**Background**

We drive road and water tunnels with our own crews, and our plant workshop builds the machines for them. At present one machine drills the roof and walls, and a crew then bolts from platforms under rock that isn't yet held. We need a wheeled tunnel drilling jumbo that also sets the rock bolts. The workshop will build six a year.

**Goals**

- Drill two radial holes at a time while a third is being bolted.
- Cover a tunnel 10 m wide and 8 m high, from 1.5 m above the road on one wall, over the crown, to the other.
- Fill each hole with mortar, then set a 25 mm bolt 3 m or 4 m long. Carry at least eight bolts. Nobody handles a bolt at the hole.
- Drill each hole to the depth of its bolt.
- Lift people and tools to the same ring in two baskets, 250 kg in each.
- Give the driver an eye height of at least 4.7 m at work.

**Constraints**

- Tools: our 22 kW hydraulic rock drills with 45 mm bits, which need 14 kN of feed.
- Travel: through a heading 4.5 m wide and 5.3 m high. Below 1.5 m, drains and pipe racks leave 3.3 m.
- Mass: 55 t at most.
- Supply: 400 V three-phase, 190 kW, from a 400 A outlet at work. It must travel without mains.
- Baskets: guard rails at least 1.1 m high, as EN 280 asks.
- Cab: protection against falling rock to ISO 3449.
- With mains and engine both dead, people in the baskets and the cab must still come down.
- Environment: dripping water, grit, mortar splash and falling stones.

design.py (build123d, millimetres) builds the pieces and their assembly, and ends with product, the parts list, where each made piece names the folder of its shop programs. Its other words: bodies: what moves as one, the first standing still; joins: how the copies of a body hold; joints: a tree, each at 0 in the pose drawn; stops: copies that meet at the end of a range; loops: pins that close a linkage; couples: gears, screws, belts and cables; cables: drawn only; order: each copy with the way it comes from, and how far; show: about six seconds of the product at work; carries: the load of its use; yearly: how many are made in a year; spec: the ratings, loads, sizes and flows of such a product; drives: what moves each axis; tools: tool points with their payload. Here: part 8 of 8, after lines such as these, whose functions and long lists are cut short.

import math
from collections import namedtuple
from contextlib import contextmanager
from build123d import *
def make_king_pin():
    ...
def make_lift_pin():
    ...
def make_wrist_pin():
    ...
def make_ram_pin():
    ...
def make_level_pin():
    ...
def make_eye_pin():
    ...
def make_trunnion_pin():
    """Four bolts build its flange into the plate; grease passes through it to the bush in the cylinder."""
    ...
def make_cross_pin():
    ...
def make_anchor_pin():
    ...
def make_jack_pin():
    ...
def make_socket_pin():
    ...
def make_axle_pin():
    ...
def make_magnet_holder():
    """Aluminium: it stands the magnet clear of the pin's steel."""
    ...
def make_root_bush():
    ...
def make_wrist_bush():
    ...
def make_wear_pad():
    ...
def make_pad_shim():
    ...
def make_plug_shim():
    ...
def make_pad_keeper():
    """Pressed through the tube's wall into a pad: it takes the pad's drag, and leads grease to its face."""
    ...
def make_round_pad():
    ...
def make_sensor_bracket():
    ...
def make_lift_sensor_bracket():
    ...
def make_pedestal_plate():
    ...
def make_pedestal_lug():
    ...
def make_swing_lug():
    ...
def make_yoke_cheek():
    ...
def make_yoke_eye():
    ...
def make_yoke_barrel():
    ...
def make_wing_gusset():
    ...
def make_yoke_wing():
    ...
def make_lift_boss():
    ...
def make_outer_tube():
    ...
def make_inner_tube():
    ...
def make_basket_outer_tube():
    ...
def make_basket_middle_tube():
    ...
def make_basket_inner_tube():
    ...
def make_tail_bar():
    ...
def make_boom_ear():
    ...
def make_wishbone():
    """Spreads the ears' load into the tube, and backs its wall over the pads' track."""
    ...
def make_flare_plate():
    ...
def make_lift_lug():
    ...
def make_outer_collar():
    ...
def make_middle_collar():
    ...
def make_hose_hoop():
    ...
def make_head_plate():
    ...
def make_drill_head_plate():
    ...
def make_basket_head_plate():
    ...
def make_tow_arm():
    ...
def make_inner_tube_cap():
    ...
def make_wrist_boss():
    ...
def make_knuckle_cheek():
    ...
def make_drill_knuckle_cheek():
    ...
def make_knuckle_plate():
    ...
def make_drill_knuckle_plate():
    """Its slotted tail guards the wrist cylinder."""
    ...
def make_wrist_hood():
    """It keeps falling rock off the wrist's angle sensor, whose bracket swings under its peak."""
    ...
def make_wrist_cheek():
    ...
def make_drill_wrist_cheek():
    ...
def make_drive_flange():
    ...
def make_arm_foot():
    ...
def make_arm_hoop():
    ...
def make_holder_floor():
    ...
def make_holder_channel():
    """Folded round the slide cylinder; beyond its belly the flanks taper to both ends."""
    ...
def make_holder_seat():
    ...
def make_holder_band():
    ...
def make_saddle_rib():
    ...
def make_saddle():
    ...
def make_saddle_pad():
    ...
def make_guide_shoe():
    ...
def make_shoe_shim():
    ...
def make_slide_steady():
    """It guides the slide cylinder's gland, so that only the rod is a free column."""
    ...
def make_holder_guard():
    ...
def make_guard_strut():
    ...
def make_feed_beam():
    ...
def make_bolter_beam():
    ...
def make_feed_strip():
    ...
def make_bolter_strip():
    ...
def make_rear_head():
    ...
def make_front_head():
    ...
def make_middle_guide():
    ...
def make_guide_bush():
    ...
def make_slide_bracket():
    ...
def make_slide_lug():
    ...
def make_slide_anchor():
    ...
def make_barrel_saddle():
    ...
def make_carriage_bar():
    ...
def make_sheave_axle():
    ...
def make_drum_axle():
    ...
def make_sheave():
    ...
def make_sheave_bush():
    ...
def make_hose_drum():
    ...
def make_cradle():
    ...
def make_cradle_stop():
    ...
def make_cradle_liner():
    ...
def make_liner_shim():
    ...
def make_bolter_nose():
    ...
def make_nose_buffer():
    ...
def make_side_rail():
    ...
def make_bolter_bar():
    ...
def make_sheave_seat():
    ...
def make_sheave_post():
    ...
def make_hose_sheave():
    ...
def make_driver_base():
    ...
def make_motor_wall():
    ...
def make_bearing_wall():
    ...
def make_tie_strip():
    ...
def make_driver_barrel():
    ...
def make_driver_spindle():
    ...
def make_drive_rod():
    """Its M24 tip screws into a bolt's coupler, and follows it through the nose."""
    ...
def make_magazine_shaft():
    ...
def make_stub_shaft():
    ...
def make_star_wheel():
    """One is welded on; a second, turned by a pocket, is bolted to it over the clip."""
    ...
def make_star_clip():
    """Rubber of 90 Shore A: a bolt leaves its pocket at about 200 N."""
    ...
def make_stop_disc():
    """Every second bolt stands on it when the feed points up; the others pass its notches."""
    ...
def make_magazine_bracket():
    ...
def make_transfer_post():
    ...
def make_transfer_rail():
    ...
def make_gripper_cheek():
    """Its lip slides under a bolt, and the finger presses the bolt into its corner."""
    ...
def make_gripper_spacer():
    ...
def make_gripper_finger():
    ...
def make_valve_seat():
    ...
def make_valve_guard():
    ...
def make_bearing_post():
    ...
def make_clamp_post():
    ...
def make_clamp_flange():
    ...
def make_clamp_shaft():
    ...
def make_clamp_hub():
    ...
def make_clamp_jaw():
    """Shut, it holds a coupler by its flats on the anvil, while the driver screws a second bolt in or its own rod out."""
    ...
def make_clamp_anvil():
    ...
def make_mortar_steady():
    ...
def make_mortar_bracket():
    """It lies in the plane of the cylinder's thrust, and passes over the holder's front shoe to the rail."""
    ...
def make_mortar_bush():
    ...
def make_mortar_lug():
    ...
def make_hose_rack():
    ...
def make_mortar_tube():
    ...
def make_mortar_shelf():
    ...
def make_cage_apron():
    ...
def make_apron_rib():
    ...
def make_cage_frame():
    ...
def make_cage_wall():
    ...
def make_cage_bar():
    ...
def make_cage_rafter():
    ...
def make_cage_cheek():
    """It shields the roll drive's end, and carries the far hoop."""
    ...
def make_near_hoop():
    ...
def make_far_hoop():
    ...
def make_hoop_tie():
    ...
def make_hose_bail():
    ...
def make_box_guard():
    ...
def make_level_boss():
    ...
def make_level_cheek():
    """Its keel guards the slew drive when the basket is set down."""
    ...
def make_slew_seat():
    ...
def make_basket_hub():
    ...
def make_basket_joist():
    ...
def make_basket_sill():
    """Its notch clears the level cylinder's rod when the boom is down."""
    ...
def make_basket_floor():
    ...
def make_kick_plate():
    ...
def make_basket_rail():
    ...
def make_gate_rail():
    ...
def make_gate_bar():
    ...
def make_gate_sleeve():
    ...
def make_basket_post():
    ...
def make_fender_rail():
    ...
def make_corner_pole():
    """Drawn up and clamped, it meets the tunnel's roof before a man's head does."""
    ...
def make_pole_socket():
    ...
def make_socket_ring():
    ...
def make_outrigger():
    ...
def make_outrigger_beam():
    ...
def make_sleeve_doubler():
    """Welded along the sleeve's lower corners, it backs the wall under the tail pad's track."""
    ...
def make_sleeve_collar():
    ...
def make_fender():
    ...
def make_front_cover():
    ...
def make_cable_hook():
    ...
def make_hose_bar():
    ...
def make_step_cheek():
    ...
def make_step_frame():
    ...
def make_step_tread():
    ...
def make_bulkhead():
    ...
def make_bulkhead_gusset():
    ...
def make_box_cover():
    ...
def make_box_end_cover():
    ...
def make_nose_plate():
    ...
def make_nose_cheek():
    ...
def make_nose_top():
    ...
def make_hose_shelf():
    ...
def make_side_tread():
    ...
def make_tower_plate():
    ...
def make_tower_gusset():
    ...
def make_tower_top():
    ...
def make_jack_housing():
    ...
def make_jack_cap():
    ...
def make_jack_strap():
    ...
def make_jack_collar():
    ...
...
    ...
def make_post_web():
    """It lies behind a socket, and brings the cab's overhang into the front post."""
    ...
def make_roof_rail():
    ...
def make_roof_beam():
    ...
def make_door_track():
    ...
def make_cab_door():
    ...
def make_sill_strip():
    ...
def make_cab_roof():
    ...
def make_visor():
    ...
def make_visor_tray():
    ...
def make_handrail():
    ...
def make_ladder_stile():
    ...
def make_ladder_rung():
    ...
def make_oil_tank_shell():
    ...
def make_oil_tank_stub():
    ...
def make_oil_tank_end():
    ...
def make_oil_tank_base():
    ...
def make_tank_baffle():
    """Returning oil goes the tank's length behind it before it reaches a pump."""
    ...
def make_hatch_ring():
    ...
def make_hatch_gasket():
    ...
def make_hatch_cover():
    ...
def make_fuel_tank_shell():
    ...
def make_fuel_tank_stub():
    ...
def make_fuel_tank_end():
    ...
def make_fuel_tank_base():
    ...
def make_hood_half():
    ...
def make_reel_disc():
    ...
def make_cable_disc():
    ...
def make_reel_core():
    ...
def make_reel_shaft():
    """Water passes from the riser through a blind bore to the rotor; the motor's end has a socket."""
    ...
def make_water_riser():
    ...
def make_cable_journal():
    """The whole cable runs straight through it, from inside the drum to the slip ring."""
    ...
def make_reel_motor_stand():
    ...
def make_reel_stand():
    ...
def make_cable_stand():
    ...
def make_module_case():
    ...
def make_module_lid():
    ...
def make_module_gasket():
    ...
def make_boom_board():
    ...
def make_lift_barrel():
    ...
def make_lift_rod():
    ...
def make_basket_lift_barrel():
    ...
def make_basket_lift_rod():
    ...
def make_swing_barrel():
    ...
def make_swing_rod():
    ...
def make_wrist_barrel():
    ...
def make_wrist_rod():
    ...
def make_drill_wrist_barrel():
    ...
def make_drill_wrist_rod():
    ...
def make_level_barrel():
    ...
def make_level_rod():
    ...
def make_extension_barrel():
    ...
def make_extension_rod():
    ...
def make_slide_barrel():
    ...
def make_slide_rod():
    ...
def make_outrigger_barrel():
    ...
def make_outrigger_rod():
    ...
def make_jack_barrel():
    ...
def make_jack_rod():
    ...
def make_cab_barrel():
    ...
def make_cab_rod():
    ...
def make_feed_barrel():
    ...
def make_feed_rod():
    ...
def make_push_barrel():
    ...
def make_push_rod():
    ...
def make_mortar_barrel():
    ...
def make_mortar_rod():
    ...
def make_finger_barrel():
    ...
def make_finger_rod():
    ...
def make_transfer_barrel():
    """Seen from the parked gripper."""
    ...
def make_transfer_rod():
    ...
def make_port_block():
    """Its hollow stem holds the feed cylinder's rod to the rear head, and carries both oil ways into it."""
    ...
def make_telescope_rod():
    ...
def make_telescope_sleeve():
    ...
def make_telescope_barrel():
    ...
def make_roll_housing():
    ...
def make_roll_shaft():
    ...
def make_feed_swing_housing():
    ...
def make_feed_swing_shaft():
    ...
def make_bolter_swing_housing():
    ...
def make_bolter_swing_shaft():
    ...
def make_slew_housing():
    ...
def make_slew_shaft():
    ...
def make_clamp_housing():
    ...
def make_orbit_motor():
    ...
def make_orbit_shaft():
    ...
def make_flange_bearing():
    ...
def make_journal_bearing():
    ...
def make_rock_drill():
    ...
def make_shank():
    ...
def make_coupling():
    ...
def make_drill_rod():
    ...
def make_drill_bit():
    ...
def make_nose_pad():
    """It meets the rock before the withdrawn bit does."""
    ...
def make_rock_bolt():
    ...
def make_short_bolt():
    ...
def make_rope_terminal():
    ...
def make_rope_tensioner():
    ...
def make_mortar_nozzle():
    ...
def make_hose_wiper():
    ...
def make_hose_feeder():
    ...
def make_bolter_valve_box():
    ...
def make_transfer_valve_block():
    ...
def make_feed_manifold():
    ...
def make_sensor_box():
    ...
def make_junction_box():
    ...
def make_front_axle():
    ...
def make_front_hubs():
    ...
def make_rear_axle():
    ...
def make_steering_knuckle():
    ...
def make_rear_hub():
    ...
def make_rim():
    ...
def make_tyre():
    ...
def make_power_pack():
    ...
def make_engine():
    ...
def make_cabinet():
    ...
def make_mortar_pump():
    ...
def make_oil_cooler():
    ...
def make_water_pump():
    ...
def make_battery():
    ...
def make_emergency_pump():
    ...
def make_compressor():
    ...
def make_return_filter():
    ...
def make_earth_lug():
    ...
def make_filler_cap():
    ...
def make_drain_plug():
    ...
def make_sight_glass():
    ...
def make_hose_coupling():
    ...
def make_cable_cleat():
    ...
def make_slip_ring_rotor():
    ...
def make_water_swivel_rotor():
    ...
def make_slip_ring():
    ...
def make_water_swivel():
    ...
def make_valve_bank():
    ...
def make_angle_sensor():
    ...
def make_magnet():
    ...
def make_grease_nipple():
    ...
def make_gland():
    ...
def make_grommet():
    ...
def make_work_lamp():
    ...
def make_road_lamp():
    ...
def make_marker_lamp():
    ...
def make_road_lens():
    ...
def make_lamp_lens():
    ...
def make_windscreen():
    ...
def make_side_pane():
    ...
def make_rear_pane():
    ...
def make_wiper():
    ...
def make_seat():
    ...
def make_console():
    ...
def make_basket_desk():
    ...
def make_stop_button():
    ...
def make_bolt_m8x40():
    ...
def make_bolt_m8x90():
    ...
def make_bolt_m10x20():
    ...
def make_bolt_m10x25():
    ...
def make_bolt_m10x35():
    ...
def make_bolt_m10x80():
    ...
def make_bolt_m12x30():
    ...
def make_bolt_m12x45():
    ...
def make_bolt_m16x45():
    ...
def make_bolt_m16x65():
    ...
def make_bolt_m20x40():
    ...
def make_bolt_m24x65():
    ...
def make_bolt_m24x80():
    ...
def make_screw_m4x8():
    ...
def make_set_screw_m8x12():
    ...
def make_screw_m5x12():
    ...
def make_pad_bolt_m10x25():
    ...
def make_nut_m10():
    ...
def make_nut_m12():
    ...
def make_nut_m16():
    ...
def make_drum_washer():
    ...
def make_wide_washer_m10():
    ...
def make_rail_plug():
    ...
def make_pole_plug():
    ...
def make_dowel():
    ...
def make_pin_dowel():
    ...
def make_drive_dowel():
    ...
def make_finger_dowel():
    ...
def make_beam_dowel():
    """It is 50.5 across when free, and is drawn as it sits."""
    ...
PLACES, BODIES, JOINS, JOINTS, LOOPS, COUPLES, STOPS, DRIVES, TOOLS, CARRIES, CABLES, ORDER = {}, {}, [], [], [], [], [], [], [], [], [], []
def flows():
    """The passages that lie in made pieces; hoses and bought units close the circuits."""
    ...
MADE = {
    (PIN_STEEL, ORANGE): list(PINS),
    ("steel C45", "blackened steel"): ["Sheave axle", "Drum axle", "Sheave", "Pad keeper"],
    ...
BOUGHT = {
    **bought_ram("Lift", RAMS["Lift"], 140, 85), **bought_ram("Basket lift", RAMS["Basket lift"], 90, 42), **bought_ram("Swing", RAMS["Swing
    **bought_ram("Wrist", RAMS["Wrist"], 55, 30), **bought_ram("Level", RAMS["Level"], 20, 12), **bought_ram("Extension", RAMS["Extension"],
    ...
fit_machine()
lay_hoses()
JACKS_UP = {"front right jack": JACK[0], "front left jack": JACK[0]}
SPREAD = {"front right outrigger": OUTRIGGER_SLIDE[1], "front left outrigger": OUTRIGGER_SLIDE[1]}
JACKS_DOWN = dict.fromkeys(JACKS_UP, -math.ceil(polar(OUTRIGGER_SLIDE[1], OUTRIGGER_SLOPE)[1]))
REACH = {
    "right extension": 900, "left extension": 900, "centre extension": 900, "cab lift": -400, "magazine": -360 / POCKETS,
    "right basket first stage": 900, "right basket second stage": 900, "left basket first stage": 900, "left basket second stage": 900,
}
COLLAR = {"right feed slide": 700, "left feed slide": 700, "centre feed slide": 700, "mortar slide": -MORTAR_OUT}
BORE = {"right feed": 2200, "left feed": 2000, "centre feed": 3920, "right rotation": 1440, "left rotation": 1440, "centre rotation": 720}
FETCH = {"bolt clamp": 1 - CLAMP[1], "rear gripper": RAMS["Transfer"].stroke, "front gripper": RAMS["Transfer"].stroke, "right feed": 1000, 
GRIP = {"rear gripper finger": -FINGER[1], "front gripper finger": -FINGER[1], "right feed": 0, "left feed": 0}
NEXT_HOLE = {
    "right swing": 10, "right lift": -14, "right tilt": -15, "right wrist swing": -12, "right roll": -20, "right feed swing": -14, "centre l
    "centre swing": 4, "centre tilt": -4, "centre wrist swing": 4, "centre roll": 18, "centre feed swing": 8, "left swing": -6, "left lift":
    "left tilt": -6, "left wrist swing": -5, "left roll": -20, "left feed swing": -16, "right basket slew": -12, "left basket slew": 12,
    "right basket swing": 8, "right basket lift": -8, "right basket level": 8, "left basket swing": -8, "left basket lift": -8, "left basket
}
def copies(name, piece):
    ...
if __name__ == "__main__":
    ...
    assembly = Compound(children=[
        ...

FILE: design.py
        *copies("Sleeve collar", make_sleeve_collar()),  # Sleeve collar
        *copies("Sleeve doubler", make_sleeve_doubler()),  # Sleeve doubler
        *copies("Step cheek", make_step_cheek()),  # Step cheek
        *copies("Fender", make_fender()),  # Fender
        *copies("Front cover", make_front_cover()),  # Front cover
        *copies("Cable hook", make_cable_hook()),  # Cable hook
        *copies("Step frame", make_step_frame()),  # Step frame
        *copies("Step tread", make_step_tread()),  # Step tread
        *copies("Outrigger", make_outrigger()),  # Outrigger
        *copies("Jack housing", make_jack_housing()),  # Jack housing
        *copies("Jack cap", make_jack_cap()),  # Jack cap
        *copies("Jack strap", make_jack_strap()),  # Jack strap
        *copies("Jack collar", make_jack_collar()),  # Jack collar
        *copies("Jack gusset", make_jack_gusset()),  # Jack gusset
        *copies("Bulkhead", make_bulkhead()),  # Bulkhead
        *copies("Bulkhead gusset", make_bulkhead_gusset()),  # Bulkhead gusset
        *copies("Box end cover", make_box_end_cover()),  # Box end cover
        *copies("Box cover", make_box_cover()),  # Box cover
        *copies("Nose cheek", make_nose_cheek()),  # Nose cheek
        *copies("Hose bar", make_hose_bar()),  # Hose bar
        *copies("Nose plate", make_nose_plate()),  # Nose plate
        *copies("Nose top", make_nose_top()),  # Nose top
        *copies("Hose shelf", make_hose_shelf()),  # Hose shelf
        *copies("Ladder stile", make_ladder_stile()),  # Ladder stile
        *copies("Ladder rung", make_ladder_rung()),  # Ladder rung
        *copies("Cab guide", make_cab_guide()),  # Cab guide
        *copies("Side tread", make_side_tread()),  # Side tread
        *copies("Tower plate", make_tower_plate()),  # Tower plate
        *copies("Tower gusset", make_tower_gusset()),  # Tower gusset
        *copies("Tower top", make_tower_top()),  # Tower top
        *copies("Reel motor stand", make_reel_motor_stand()),  # Reel motor stand
        *copies("Cable stand", make_cable_stand()),  # Cable stand
        *copies("Reel stand", make_reel_stand()),  # Reel stand
        *copies("Outrigger beam", make_outrigger_beam()),  # Outrigger beam
        *copies("Outrigger barrel", make_outrigger_barrel()),  # Outrigger barrel
        *copies("Outrigger rod", make_outrigger_rod()),  # Outrigger rod
        *copies("Beam dowel", make_beam_dowel()),  # Beam dowel
        *copies("Pad shim", make_pad_shim()),  # Pad shim
        *copies("Wear pad", make_wear_pad()),  # Wear pad
        *copies("Pad bolt M10x25", make_pad_bolt_m10x25()),  # Pad bolt M10x25
        *copies("Pad keeper", make_pad_keeper()),  # Pad keeper
        *copies("Grease nipple", make_grease_nipple()),  # Grease nipple
        *copies("Plug shim", make_plug_shim()),  # Plug shim
        *copies("Round pad", make_round_pad()),  # Round pad
        *copies("Jack pin", make_jack_pin()),  # Jack pin
        *copies("Bolt M10x25", make_bolt_m10x25()),  # Bolt M10x25
        *copies("Jack leg", make_jack_leg()),  # Jack leg
        *copies("Jack barrel", make_jack_barrel()),  # Jack barrel
        *copies("Jack rod", make_jack_rod()),  # Jack rod
        *copies("Foot plate", make_foot_plate()),  # Foot plate
        *copies("Foot lug", make_foot_lug()),  # Foot lug
        *copies("Road lamp", make_road_lamp()),  # Road lamp
        *copies("Road lens", make_road_lens()),  # Road lens
        *copies("Valve bank", make_valve_bank()),  # Valve bank
        *copies("Bolt M12x30", make_bolt_m12x30()),  # Bolt M12x30
        *copies("Module case", make_module_case()),  # Module case
        *copies("Boom board", make_boom_board()),  # Boom board
        *copies("Screw M4x8", make_screw_m4x8()),  # Screw M4x8
        *copies("Gland", make_gland()),  # Gland
        *copies("Module gasket", make_module_gasket()),  # Module gasket
        *copies("Module lid", make_module_lid()),  # Module lid
        *copies("Screw M5x12", make_screw_m5x12()),  # Screw M5x12
        *copies("Sensor box", make_sensor_box()),  # Sensor box
        *copies("Oil tank base", make_oil_tank_base()),  # Oil tank base
        *copies("Tank baffle", make_tank_baffle()),  # Tank baffle
        *copies("Oil tank shell", make_oil_tank_shell()),  # Oil tank shell
        *copies("Oil tank end", make_oil_tank_end()),  # Oil tank end
        *copies("Oil tank stub", make_oil_tank_stub()),  # Oil tank stub
        *copies("Drain plug", make_drain_plug()),  # Drain plug
        *copies("Sight glass", make_sight_glass()),  # Sight glass
        *copies("Filler cap", make_filler_cap()),  # Filler cap
        *copies("Return filter", make_return_filter()),  # Return filter
        *copies("Hatch ring", make_hatch_ring()),  # Hatch ring
        *copies("Hatch gasket", make_hatch_gasket()),  # Hatch gasket
        *copies("Hatch cover", make_hatch_cover()),  # Hatch cover
        *copies("Bolt M16x45", make_bolt_m16x45()),  # Bolt M16x45
        *copies("Fuel tank base", make_fuel_tank_base()),  # Fuel tank base
        *copies("Fuel tank shell", make_fuel_tank_shell()),  # Fuel tank shell
        *copies("Fuel tank end", make_fuel_tank_end()),  # Fuel tank end
        *copies("Fuel tank stub", make_fuel_tank_stub()),  # Fuel tank stub
        *copies("Power pack", make_power_pack()),  # Power pack
        *copies("Engine", make_engine()),  # Engine
        *copies("Cabinet", make_cabinet()),  # Cabinet
        *copies("Mortar pump", make_mortar_pump()),  # Mortar pump
        *copies("Oil cooler", make_oil_cooler()),  # Oil cooler
        *copies("Water pump", make_water_pump()),  # Water pump
        *copies("Battery", make_battery()),  # Battery
        *copies("Emergency pump", make_emergency_pump()),  # Emergency pump
        *copies("Compressor", make_compressor()),  # Compressor
        *copies("Hood half", make_hood_half()),  # Hood half
        *copies("Bolt M10x20", make_bolt_m10x20()),  # Bolt M10x20
        *copies("Stop button", make_stop_button()),  # Stop button
        *copies("Earth lug", make_earth_lug()),  # Earth lug
        *copies("Stub shaft", make_stub_shaft()),  # Stub shaft
        *copies("Reel disc", make_reel_disc()),  # Reel disc
        *copies("Cable cleat", make_cable_cleat()),  # Cable cleat
        *copies("Reel core", make_reel_core()),  # Reel core
        *copies("Cable disc", make_cable_disc()),  # Cable disc
        *copies("Cable journal", make_cable_journal()),  # Cable journal
        *copies("Orbit motor", make_orbit_motor()),  # Orbit motor
        *copies("Orbit shaft", make_orbit_shaft()),  # Orbit shaft
        *copies("Dowel", make_dowel()),  # Dowel
        *copies("Journal bearing", make_journal_bearing()),  # Journal bearing
        *copies("Bolt M20x40", make_bolt_m20x40()),  # Bolt M20x40
        *copies("Slip ring", make_slip_ring()),  # Slip ring
        *copies("Slip ring rotor", make_slip_ring_rotor()),  # Slip ring rotor
        *copies("Set screw M8x12", make_set_screw_m8x12()),  # Set screw M8x12
        *copies("Reel shaft", make_reel_shaft()),  # Reel shaft
        *copies("Water riser", make_water_riser()),  # Water riser
        *copies("Hose coupling", make_hose_coupling()),  # Hose coupling
        *copies("Flange bearing", make_flange_bearing()),  # Flange bearing
        *copies("Water swivel", make_water_swivel()),  # Water swivel
        *copies("Water swivel rotor", make_water_swivel_rotor()),  # Water swivel rotor
        *copies("Front axle", make_front_axle()),  # Front axle
        *copies("Front hubs", make_front_hubs()),  # Front hubs
        *copies("Rear axle", make_rear_axle()),  # Rear axle
        *copies("Steering knuckle", make_steering_knuckle()),  # Steering knuckle
        *copies("Rear hub", make_rear_hub()),  # Rear hub
        *copies("Axle pin", make_axle_pin()),  # Axle pin
        *copies("Bolt M24x80", make_bolt_m24x80()),  # Bolt M24x80
        *copies("Rim", make_rim()),  # Rim
        *copies("Tyre", make_tyre()),  # Tyre
        *copies("Bolt M24x65", make_bolt_m24x65()),  # Bolt M24x65
        *copies("Pedestal plate", make_pedestal_plate()),  # Pedestal plate
        *copies("Swing lug", make_swing_lug()),  # Swing lug
        *copies("Pedestal lug", make_pedestal_lug()),  # Pedestal lug
        *copies("Yoke barrel", make_yoke_barrel()),  # Yoke barrel
        *copies("Yoke eye", make_yoke_eye()),  # Yoke eye
        *copies("Yoke cheek", make_yoke_cheek()),  # Yoke cheek
        *copies("Lift boss", make_lift_boss()),  # Lift boss
        *copies("Yoke wing", make_yoke_wing()),  # Yoke wing
        *copies("Wing gusset", make_wing_gusset()),  # Wing gusset
        *copies("Sensor bracket", make_sensor_bracket()),  # Sensor bracket
        *copies("Lift sensor bracket", make_lift_sensor_bracket()),  # Lift sensor bracket
        *copies("Root bush", make_root_bush()),  # Root bush
        *copies("Angle sensor", make_angle_sensor()),  # Angle sensor
        *copies("Nut M16", make_nut_m16()),  # Nut M16
        *copies("King pin", make_king_pin()),  # King pin
        *copies("Magnet holder", make_magnet_holder()),  # Magnet holder
        *copies("Magnet", make_magnet()),  # Magnet
        *copies("Pin dowel", make_pin_dowel()),  # Pin dowel
        *copies("Basket outer tube", make_basket_outer_tube()),  # Basket outer tube
        *copies("Wishbone", make_wishbone()),  # Wishbone
        *copies("Boom ear", make_boom_ear()),  # Boom ear
        *copies("Flare plate", make_flare_plate()),  # Flare plate
        *copies("Lift lug", make_lift_lug()),  # Lift lug
        *copies("Outer collar", make_outer_collar()),  # Outer collar
        *copies("Basket middle tube", make_basket_middle_tube()),  # Basket middle tube
        *copies("Middle collar", make_middle_collar()),  # Middle collar
        *copies("Tail bar", make_tail_bar()),  # Tail bar
        *copies("Basket inner tube", make_basket_inner_tube()),  # Basket inner tube
        *copies("Basket head plate", make_basket_head_plate()),  # Basket head plate
        *copies("Tow arm", make_tow_arm()),  # Tow arm
        *copies("Telescope rod", make_telescope_rod()),  # Telescope rod
        *copies("Telescope sleeve", make_telescope_sleeve()),  # Telescope sleeve
        *copies("Telescope barrel", make_telescope_barrel()),  # Telescope barrel
        *copies("Anchor pin", make_anchor_pin()),  # Anchor pin
        *copies("Lift pin", make_lift_pin()),  # Lift pin
        *copies("Basket lift barrel", make_basket_lift_barrel()),  # Basket lift barrel
        *copies("Basket lift rod", make_basket_lift_rod()),  # Basket lift rod
        *copies("Ram pin", make_ram_pin()),  # Ram pin
        *copies("Swing barrel", make_swing_barrel()),  # Swing barrel
        *copies("Swing rod", make_swing_rod()),  # Swing rod
        *copies("Trunnion pin", make_trunnion_pin()),  # Trunnion pin
        *copies("Eye pin", make_eye_pin()),  # Eye pin
        *copies("Level boss", make_level_boss()),  # Level boss
        *copies("Level cheek", make_level_cheek()),  # Level cheek
        *copies("Slew seat", make_slew_seat()),  # Slew seat
        *copies("Wrist bush", make_wrist_bush()),  # Wrist bush
        *copies("Slew housing", make_slew_housing()),  # Slew housing
        *copies("Slew shaft", make_slew_shaft()),  # Slew shaft
        *copies("Level pin", make_level_pin()),  # Level pin
        *copies("Level barrel", make_level_barrel()),  # Level barrel
        *copies("Level rod", make_level_rod()),  # Level rod
        *copies("Basket hub", make_basket_hub()),  # Basket hub
        *copies("Basket joist", make_basket_joist()),  # Basket joist
        *copies("Basket floor", make_basket_floor()),  # Basket floor
        *copies("Basket sill", make_basket_sill()),  # Basket sill
        *copies("Basket post", make_basket_post()),  # Basket post
        *copies("Basket rail", make_basket_rail()),  # Basket rail
        *copies("Gate rail", make_gate_rail()),  # Gate rail
        *copies("Gate bar", make_gate_bar()),  # Gate bar
        *copies("Gate sleeve", make_gate_sleeve()),  # Gate sleeve
        *copies("Kick plate", make_kick_plate()),  # Kick plate
        *copies("Fender rail", make_fender_rail()),  # Fender rail
        *copies("Pole socket", make_pole_socket()),  # Pole socket
        *copies("Socket ring", make_socket_ring()),  # Socket ring
        *copies("Corner pole", make_corner_pole()),  # Corner pole
        *copies("Basket desk", make_basket_desk()),  # Basket desk
        *copies("Nut M10", make_nut_m10()),  # Nut M10
        *copies("Cab floor", make_cab_floor()),  # Cab floor
        *copies("Cab front", make_cab_front()),  # Cab front
        *copies("Cab back", make_cab_back()),  # Cab back
        *copies("Footboard", make_footboard()),  # Footboard
        *copies("Cab side", make_cab_side()),  # Cab side
        *copies("Cab post", make_cab_post()),  # Cab post
        *copies("Post web", make_post_web()),  # Post web
        *copies("Roof rail", make_roof_rail()),  # Roof rail
        *copies("Door track", make_door_track()),  # Door track
        *copies("Cab door", make_cab_door()),  # Cab door
        *copies("Roof beam", make_roof_beam()),  # Roof beam
        *copies("Cab roof", make_cab_roof()),  # Cab roof
        *copies("Handrail", make_handrail()),  # Handrail
        *copies("Visor", make_visor()),  # Visor
        *copies("Visor tray", make_visor_tray()),  # Visor tray
        *copies("Cab socket", make_cab_socket()),  # Cab socket
        *copies("Socket cap", make_socket_cap()),  # Socket cap
        *copies("Socket collar", make_socket_collar()),  # Socket collar
        *copies("Cab leg", make_cab_leg()),  # Cab leg
        *copies("Cab barrel", make_cab_barrel()),  # Cab barrel
        *copies("Cab rod", make_cab_rod()),  # Cab rod
        *copies("Socket pin", make_socket_pin()),  # Socket pin
        *copies("Lamp foot", make_lamp_foot()),  # Lamp foot
        *copies("Lamp post", make_lamp_post()),  # Lamp post
        *copies("Lamp seat", make_lamp_seat()),  # Lamp seat
        *copies("Lamp hood", make_lamp_hood()),  # Lamp hood
        *copies("Work lamp", make_work_lamp()),  # Work lamp
        *copies("Lamp lens", make_lamp_lens()),  # Lamp lens
        *copies("Marker lamp", make_marker_lamp()),  # Marker lamp
        *copies("Grommet", make_grommet()),  # Grommet
        *copies("Rear pane", make_rear_pane()),  # Rear pane
        *copies("Windscreen", make_windscreen()),  # Windscreen
        *copies("Sill strip", make_sill_strip()),  # Sill strip
        *copies("Wiper", make_wiper()),  # Wiper
        *copies("Console", make_console()),  # Console
        *copies("Seat", make_seat()),  # Seat
        *copies("Side pane", make_side_pane()),  # Side pane
        *copies("Outer tube", make_outer_tube()),  # Outer tube
        *copies("Hose hoop", make_hose_hoop()),  # Hose hoop
        *copies("Inner tube", make_inner_tube()),  # Inner tube
        *copies("Inner tube cap", make_inner_tube_cap()),  # Inner tube cap
        *copies("Head plate", make_head_plate()),  # Head plate
        *copies("Extension barrel", make_extension_barrel()),  # Extension barrel
        *copies("Extension rod", make_extension_rod()),  # Extension rod
        *copies("Cross pin", make_cross_pin()),  # Cross pin
        *copies("Lift barrel", make_lift_barrel()),  # Lift barrel
        *copies("Lift rod", make_lift_rod()),  # Lift rod
        *copies("Wrist boss", make_wrist_boss()),  # Wrist boss
        *copies("Knuckle cheek", make_knuckle_cheek()),  # Knuckle cheek
        *copies("Knuckle plate", make_knuckle_plate()),  # Knuckle plate
        *copies("Wrist hood", make_wrist_hood()),  # Wrist hood
        *copies("Wrist pin", make_wrist_pin()),  # Wrist pin
        *copies("Wrist barrel", make_wrist_barrel()),  # Wrist barrel
        *copies("Wrist rod", make_wrist_rod()),  # Wrist rod
        *copies("Wrist cheek", make_wrist_cheek()),  # Wrist cheek
        *copies("Drive flange", make_drive_flange()),  # Drive flange
        *copies("Drive dowel", make_drive_dowel()),  # Drive dowel
        *copies("Roll shaft", make_roll_shaft()),  # Roll shaft
        *copies("Roll housing", make_roll_housing()),  # Roll housing
        *copies("Arm foot", make_arm_foot()),  # Arm foot
        *copies("Arm hoop", make_arm_hoop()),  # Arm hoop
        *copies("Bolter swing shaft", make_bolter_swing_shaft()),  # Bolter swing shaft
        *copies("Bolter swing housing", make_bolter_swing_housing()),  # Bolter swing housing
        *copies("Holder floor", make_holder_floor()),  # Holder floor
        *copies("Holder channel", make_holder_channel()),  # Holder channel
        *copies("Slide steady", make_slide_steady()),  # Slide steady
        *copies("Saddle", make_saddle()),  # Saddle
        *copies("Saddle rib", make_saddle_rib()),  # Saddle rib
        *copies("Cage apron", make_cage_apron()),  # Cage apron
        *copies("Apron rib", make_apron_rib()),  # Apron rib
        *copies("Hose bail", make_hose_bail()),  # Hose bail
        *copies("Cage wall", make_cage_wall()),  # Cage wall
        *copies("Cage bar", make_cage_bar()),  # Cage bar
        *copies("Cage rafter", make_cage_rafter()),  # Cage rafter
        *copies("Cage frame", make_cage_frame()),  # Cage frame
        *copies("Cage cheek", make_cage_cheek()),  # Cage cheek
        *copies("Near hoop", make_near_hoop()),  # Near hoop
        *copies("Far hoop", make_far_hoop()),  # Far hoop
        *copies("Hoop tie", make_hoop_tie()),  # Hoop tie
        *copies("Box guard", make_box_guard()),  # Box guard
        *copies("Junction box", make_junction_box()),  # Junction box
        *copies("Slide barrel", make_slide_barrel()),  # Slide barrel
        *copies("Slide rod", make_slide_rod()),  # Slide rod
        *copies("Saddle pad", make_saddle_pad()),  # Saddle pad
        *copies("Bolter beam", make_bolter_beam()),  # Bolter beam
        *copies("Bolter strip", make_bolter_strip()),  # Bolter strip
        *copies("Slide bracket", make_slide_bracket()),  # Slide bracket
        *copies("Slide anchor", make_slide_anchor()),  # Slide anchor
        *copies("Slide lug", make_slide_lug()),  # Slide lug
        *copies("Bolter bar", make_bolter_bar()),  # Bolter bar
        *copies("Barrel saddle", make_barrel_saddle()),  # Barrel saddle
        *copies("Sheave seat", make_sheave_seat()),  # Sheave seat
        *copies("Sheave post", make_sheave_post()),  # Sheave post
        *copies("Push rod", make_push_rod()),  # Push rod
        *copies("Push barrel", make_push_barrel()),  # Push barrel
        *copies("Sheave axle", make_sheave_axle()),  # Sheave axle
        *copies("Sheave", make_sheave()),  # Sheave
        *copies("Sheave bush", make_sheave_bush()),  # Sheave bush
        *copies("Cradle", make_cradle()),  # Cradle
        *copies("Cradle liner", make_cradle_liner()),  # Cradle liner
        *copies("Liner shim", make_liner_shim()),  # Liner shim
        *copies("Bolt M8x40", make_bolt_m8x40()),  # Bolt M8x40
        *copies("Rope terminal", make_rope_terminal()),  # Rope terminal
        *copies("Cradle stop", make_cradle_stop()),  # Cradle stop
        *copies("Bolt M8x90", make_bolt_m8x90()),  # Bolt M8x90
        *copies("Driver base", make_driver_base()),  # Driver base
        *copies("Motor wall", make_motor_wall()),  # Motor wall
        *copies("Bearing wall", make_bearing_wall()),  # Bearing wall
        *copies("Tie strip", make_tie_strip()),  # Tie strip
        *copies("Driver barrel", make_driver_barrel()),  # Driver barrel
        *copies("Driver spindle", make_driver_spindle()),  # Driver spindle
        *copies("Drive rod", make_drive_rod()),  # Drive rod
        *copies("Shoe shim", make_shoe_shim()),  # Shoe shim
        *copies("Guide shoe", make_guide_shoe()),  # Guide shoe
        *copies("Bolt M16x65", make_bolt_m16x65()),  # Bolt M16x65
        *copies("Rear head", make_rear_head()),  # Rear head
        *copies("Rope tensioner", make_rope_tensioner()),  # Rope tensioner
        *copies("Bolt M12x45", make_bolt_m12x45()),  # Bolt M12x45
        *copies("Hose sheave", make_hose_sheave()),  # Hose sheave
        *copies("Drum washer", make_drum_washer()),  # Drum washer
        *copies("Side rail", make_side_rail()),  # Side rail
        *copies("Mortar bracket", make_mortar_bracket()),  # Mortar bracket
        *copies("Mortar steady", make_mortar_steady()),  # Mortar steady
        *copies("Magazine bracket", make_magazine_bracket()),  # Magazine bracket
        *copies("Hose rack", make_hose_rack()),  # Hose rack
        *copies("Mortar shelf", make_mortar_shelf()),  # Mortar shelf
        *copies("Mortar bush", make_mortar_bush()),  # Mortar bush
        *copies("Mortar barrel", make_mortar_barrel()),  # Mortar barrel
        *copies("Mortar rod", make_mortar_rod()),  # Mortar rod
        *copies("Mortar tube", make_mortar_tube()),  # Mortar tube
        *copies("Mortar lug", make_mortar_lug()),  # Mortar lug
        *copies("Hose wiper", make_hose_wiper()),  # Hose wiper
        *copies("Mortar nozzle", make_mortar_nozzle()),  # Mortar nozzle
        *copies("Hose feeder", make_hose_feeder()),  # Hose feeder
        *copies("Bolter valve box", make_bolter_valve_box()),  # Bolter valve box
        *copies("Wide washer M10", make_wide_washer_m10()),  # Wide washer M10
        *copies("Transfer post", make_transfer_post()),  # Transfer post
        *copies("Transfer rail", make_transfer_rail()),  # Transfer rail
        *copies("Valve seat", make_valve_seat()),  # Valve seat
        *copies("Valve guard", make_valve_guard()),  # Valve guard
        *copies("Clamp post", make_clamp_post()),  # Clamp post
        *copies("Bearing post", make_bearing_post()),  # Bearing post
        *copies("Transfer barrel", make_transfer_barrel()),  # Transfer barrel
        *copies("Transfer rod", make_transfer_rod()),  # Transfer rod
        *copies("Bolt M10x80", make_bolt_m10x80()),  # Bolt M10x80
        *copies("Gripper cheek", make_gripper_cheek()),  # Gripper cheek
        *copies("Finger dowel", make_finger_dowel()),  # Finger dowel
        *copies("Gripper spacer", make_gripper_spacer()),  # Gripper spacer
        *copies("Gripper finger", make_gripper_finger()),  # Gripper finger
        *copies("Finger barrel", make_finger_barrel()),  # Finger barrel
        *copies("Finger rod", make_finger_rod()),  # Finger rod
        *copies("Clamp shaft", make_clamp_shaft()),  # Clamp shaft
        *copies("Clamp flange", make_clamp_flange()),  # Clamp flange
        *copies("Clamp housing", make_clamp_housing()),  # Clamp housing
        *copies("Clamp hub", make_clamp_hub()),  # Clamp hub
        *copies("Clamp jaw", make_clamp_jaw()),  # Clamp jaw
        *copies("Transfer valve block", make_transfer_valve_block()),  # Transfer valve block
        *copies("Magazine shaft", make_magazine_shaft()),  # Magazine shaft
        *copies("Stop disc", make_stop_disc()),  # Stop disc

        *copies("Star wheel", make_star_wheel()),  # Star wheel
        *copies("Star clip", make_star_clip()),  # Star clip
        *copies("Bolt M10x35", make_bolt_m10x35()),  # Bolt M10x35
        *copies("Short bolt", make_short_bolt()),  # Short bolt
        *copies("Rock bolt", make_rock_bolt()),  # Rock bolt
        *copies("Bolter nose", make_bolter_nose()),  # Bolter nose
        *copies("Clamp anvil", make_clamp_anvil()),  # Clamp anvil
        *copies("Nose buffer", make_nose_buffer()),  # Nose buffer
        *copies("Port block", make_port_block()),  # Port block
        *copies("Nut M12", make_nut_m12()),  # Nut M12
        *copies("Drill head plate", make_drill_head_plate()),  # Drill head plate
        *copies("Drill knuckle cheek", make_drill_knuckle_cheek()),  # Drill knuckle cheek
        *copies("Drill knuckle plate", make_drill_knuckle_plate()),  # Drill knuckle plate
        *copies("Drill wrist barrel", make_drill_wrist_barrel()),  # Drill wrist barrel
        *copies("Drill wrist rod", make_drill_wrist_rod()),  # Drill wrist rod
        *copies("Drill wrist cheek", make_drill_wrist_cheek()),  # Drill wrist cheek
        *copies("Feed swing shaft", make_feed_swing_shaft()),  # Feed swing shaft
        *copies("Feed swing housing", make_feed_swing_housing()),  # Feed swing housing
        *copies("Holder seat", make_holder_seat()),  # Holder seat
        *copies("Holder band", make_holder_band()),  # Holder band
        *copies("Guard strut", make_guard_strut()),  # Guard strut
        *copies("Holder guard", make_holder_guard()),  # Holder guard
        *copies("Feed beam", make_feed_beam()),  # Feed beam
        *copies("Feed strip", make_feed_strip()),  # Feed strip
        *copies("Carriage bar", make_carriage_bar()),  # Carriage bar
        *copies("Middle guide", make_middle_guide()),  # Middle guide
        *copies("Feed rod", make_feed_rod()),  # Feed rod
        *copies("Feed barrel", make_feed_barrel()),  # Feed barrel
        *copies("Guide bush", make_guide_bush()),  # Guide bush
        *copies("Drum axle", make_drum_axle()),  # Drum axle
        *copies("Hose drum", make_hose_drum()),  # Hose drum
        *copies("Rock drill", make_rock_drill()),  # Rock drill
        *copies("Shank", make_shank()),  # Shank
        *copies("Front head", make_front_head()),  # Front head
        *copies("Nose pad", make_nose_pad()),  # Nose pad
        *copies("Coupling", make_coupling()),  # Coupling
        *copies("Drill rod", make_drill_rod()),  # Drill rod
        *copies("Drill bit", make_drill_bit()),  # Drill bit
        *copies("Feed manifold", make_feed_manifold()),  # Feed manifold
        *copies("Rail plug", make_rail_plug()),  # Rail plug
        *copies("Pole plug", make_pole_plug()),  # Pole plug
    ])

product = {
    "name": "Tunnel jumbo with rock bolting unit",
    "yearly": 6,
    "pieces": {
        **{name: {"folder": name.lower().replace(" ", "_"), "material": material, "finish": finish} for (material, finish), names in MADE.items() for name in names},
        **BOUGHT,
        **{name: {"bought": name.replace("Bolt", "ISO4017")} for name in PLACES if name.startswith("Bolt M")},
    },
    "bodies": BODIES,
    "joins": JOINS,
    "joints": JOINTS,
    "loops": LOOPS[::-1],
    "couples": COUPLES,
    "stops": STOPS,
    "drives": DRIVES,
    "tools": TOOLS,
    "carries": CARRIES,
    # Rails: 400 V 3-phase 400 A by the trailing cable, reel and slip ring to the cabinet, whose earth has its own bolt on the deck; 24 V 60 A
    # from its charger and two fused batteries; 5 V 0.5 A on each boom board. Contactors in the cabinet switch the three power packs (100 A
    # each), compressor, water and mortar pumps. A lead with 24 V, CAN and the stop loop runs to each of six boom boards. A board's twenty
    # drivers (0.3 A) work the coils of one valve bank: two for each of nine sections, water and air. Its nine inputs read the angle sensors,
    # the extension and the roll. The valve blocks on the feeds hang on CAN, and read the feeds' transducers and encoders; so do the desks
    # and the console, which switches lamps and wipers. The stop buttons (deck, console, desks) lie in series on the safety relay, which
    # drops the contactors and the coils' 24 V: the spools centre and the holding valves lock the booms. By the engine's lead (24 V, CAN,
    # stop) it also drops the fuel shut-off, the hydrostatic pump's coils and the brake valve, so that the axles' spring brakes close.
    # A loom of twenty cores takes the sensor lines, 5 V, 24 V, the coils' 24 V, CAN and both channels of the stop loop, out and back, from
    # a board to its distributor; a 12-pole socket passes them on to the feed's valve block or the desk. Where no button hangs, a plug bridges the loop.
    # Oil: the power packs feed the banks at work. Off the mains the diesel's service pump feeds the carrier's bank (steering first, jacks,
    # cab, reels) and, by the service line, all boom banks. With both dead, the emergency pump (24 V 85 A, from the batteries) feeds that
    # line, and the banks' hand levers lower baskets and cab. A basket's lift and level sensors check its inclinometer, and stop it at 5 degrees.
    # A selector valve on each front jack's section turns it to that side's outrigger while the jack is up. The bolting unit has two valve blocks
    # on CAN: one for feed, slide, swing, magazine and mortar line, and one for the driver, the three grippers and the clamp.
    "cables": CABLES,
    "order": ORDER,
    "show": [
        {"light": True, "seconds": 0.3},
        {"move": JACKS_UP, "seconds": 0.3},
        {"move": SPREAD, "seconds": 0.5},
        {"move": JACKS_DOWN, "seconds": 0.3},
        {"move": REACH, "seconds": 1},
        {"move": NEXT_HOLE, "seconds": 1.3},
        {"move": COLLAR, "seconds": 0.7},
        {"move": BORE, "seconds": 2, "steady": True},
        {"move": FETCH, "seconds": 0.6},
        {"move": GRIP, "seconds": 0.5},
    ],
    "spec": {"grams": 50_000_000, "volts": 400, "watts": 190_000, "flows": flows()},
}
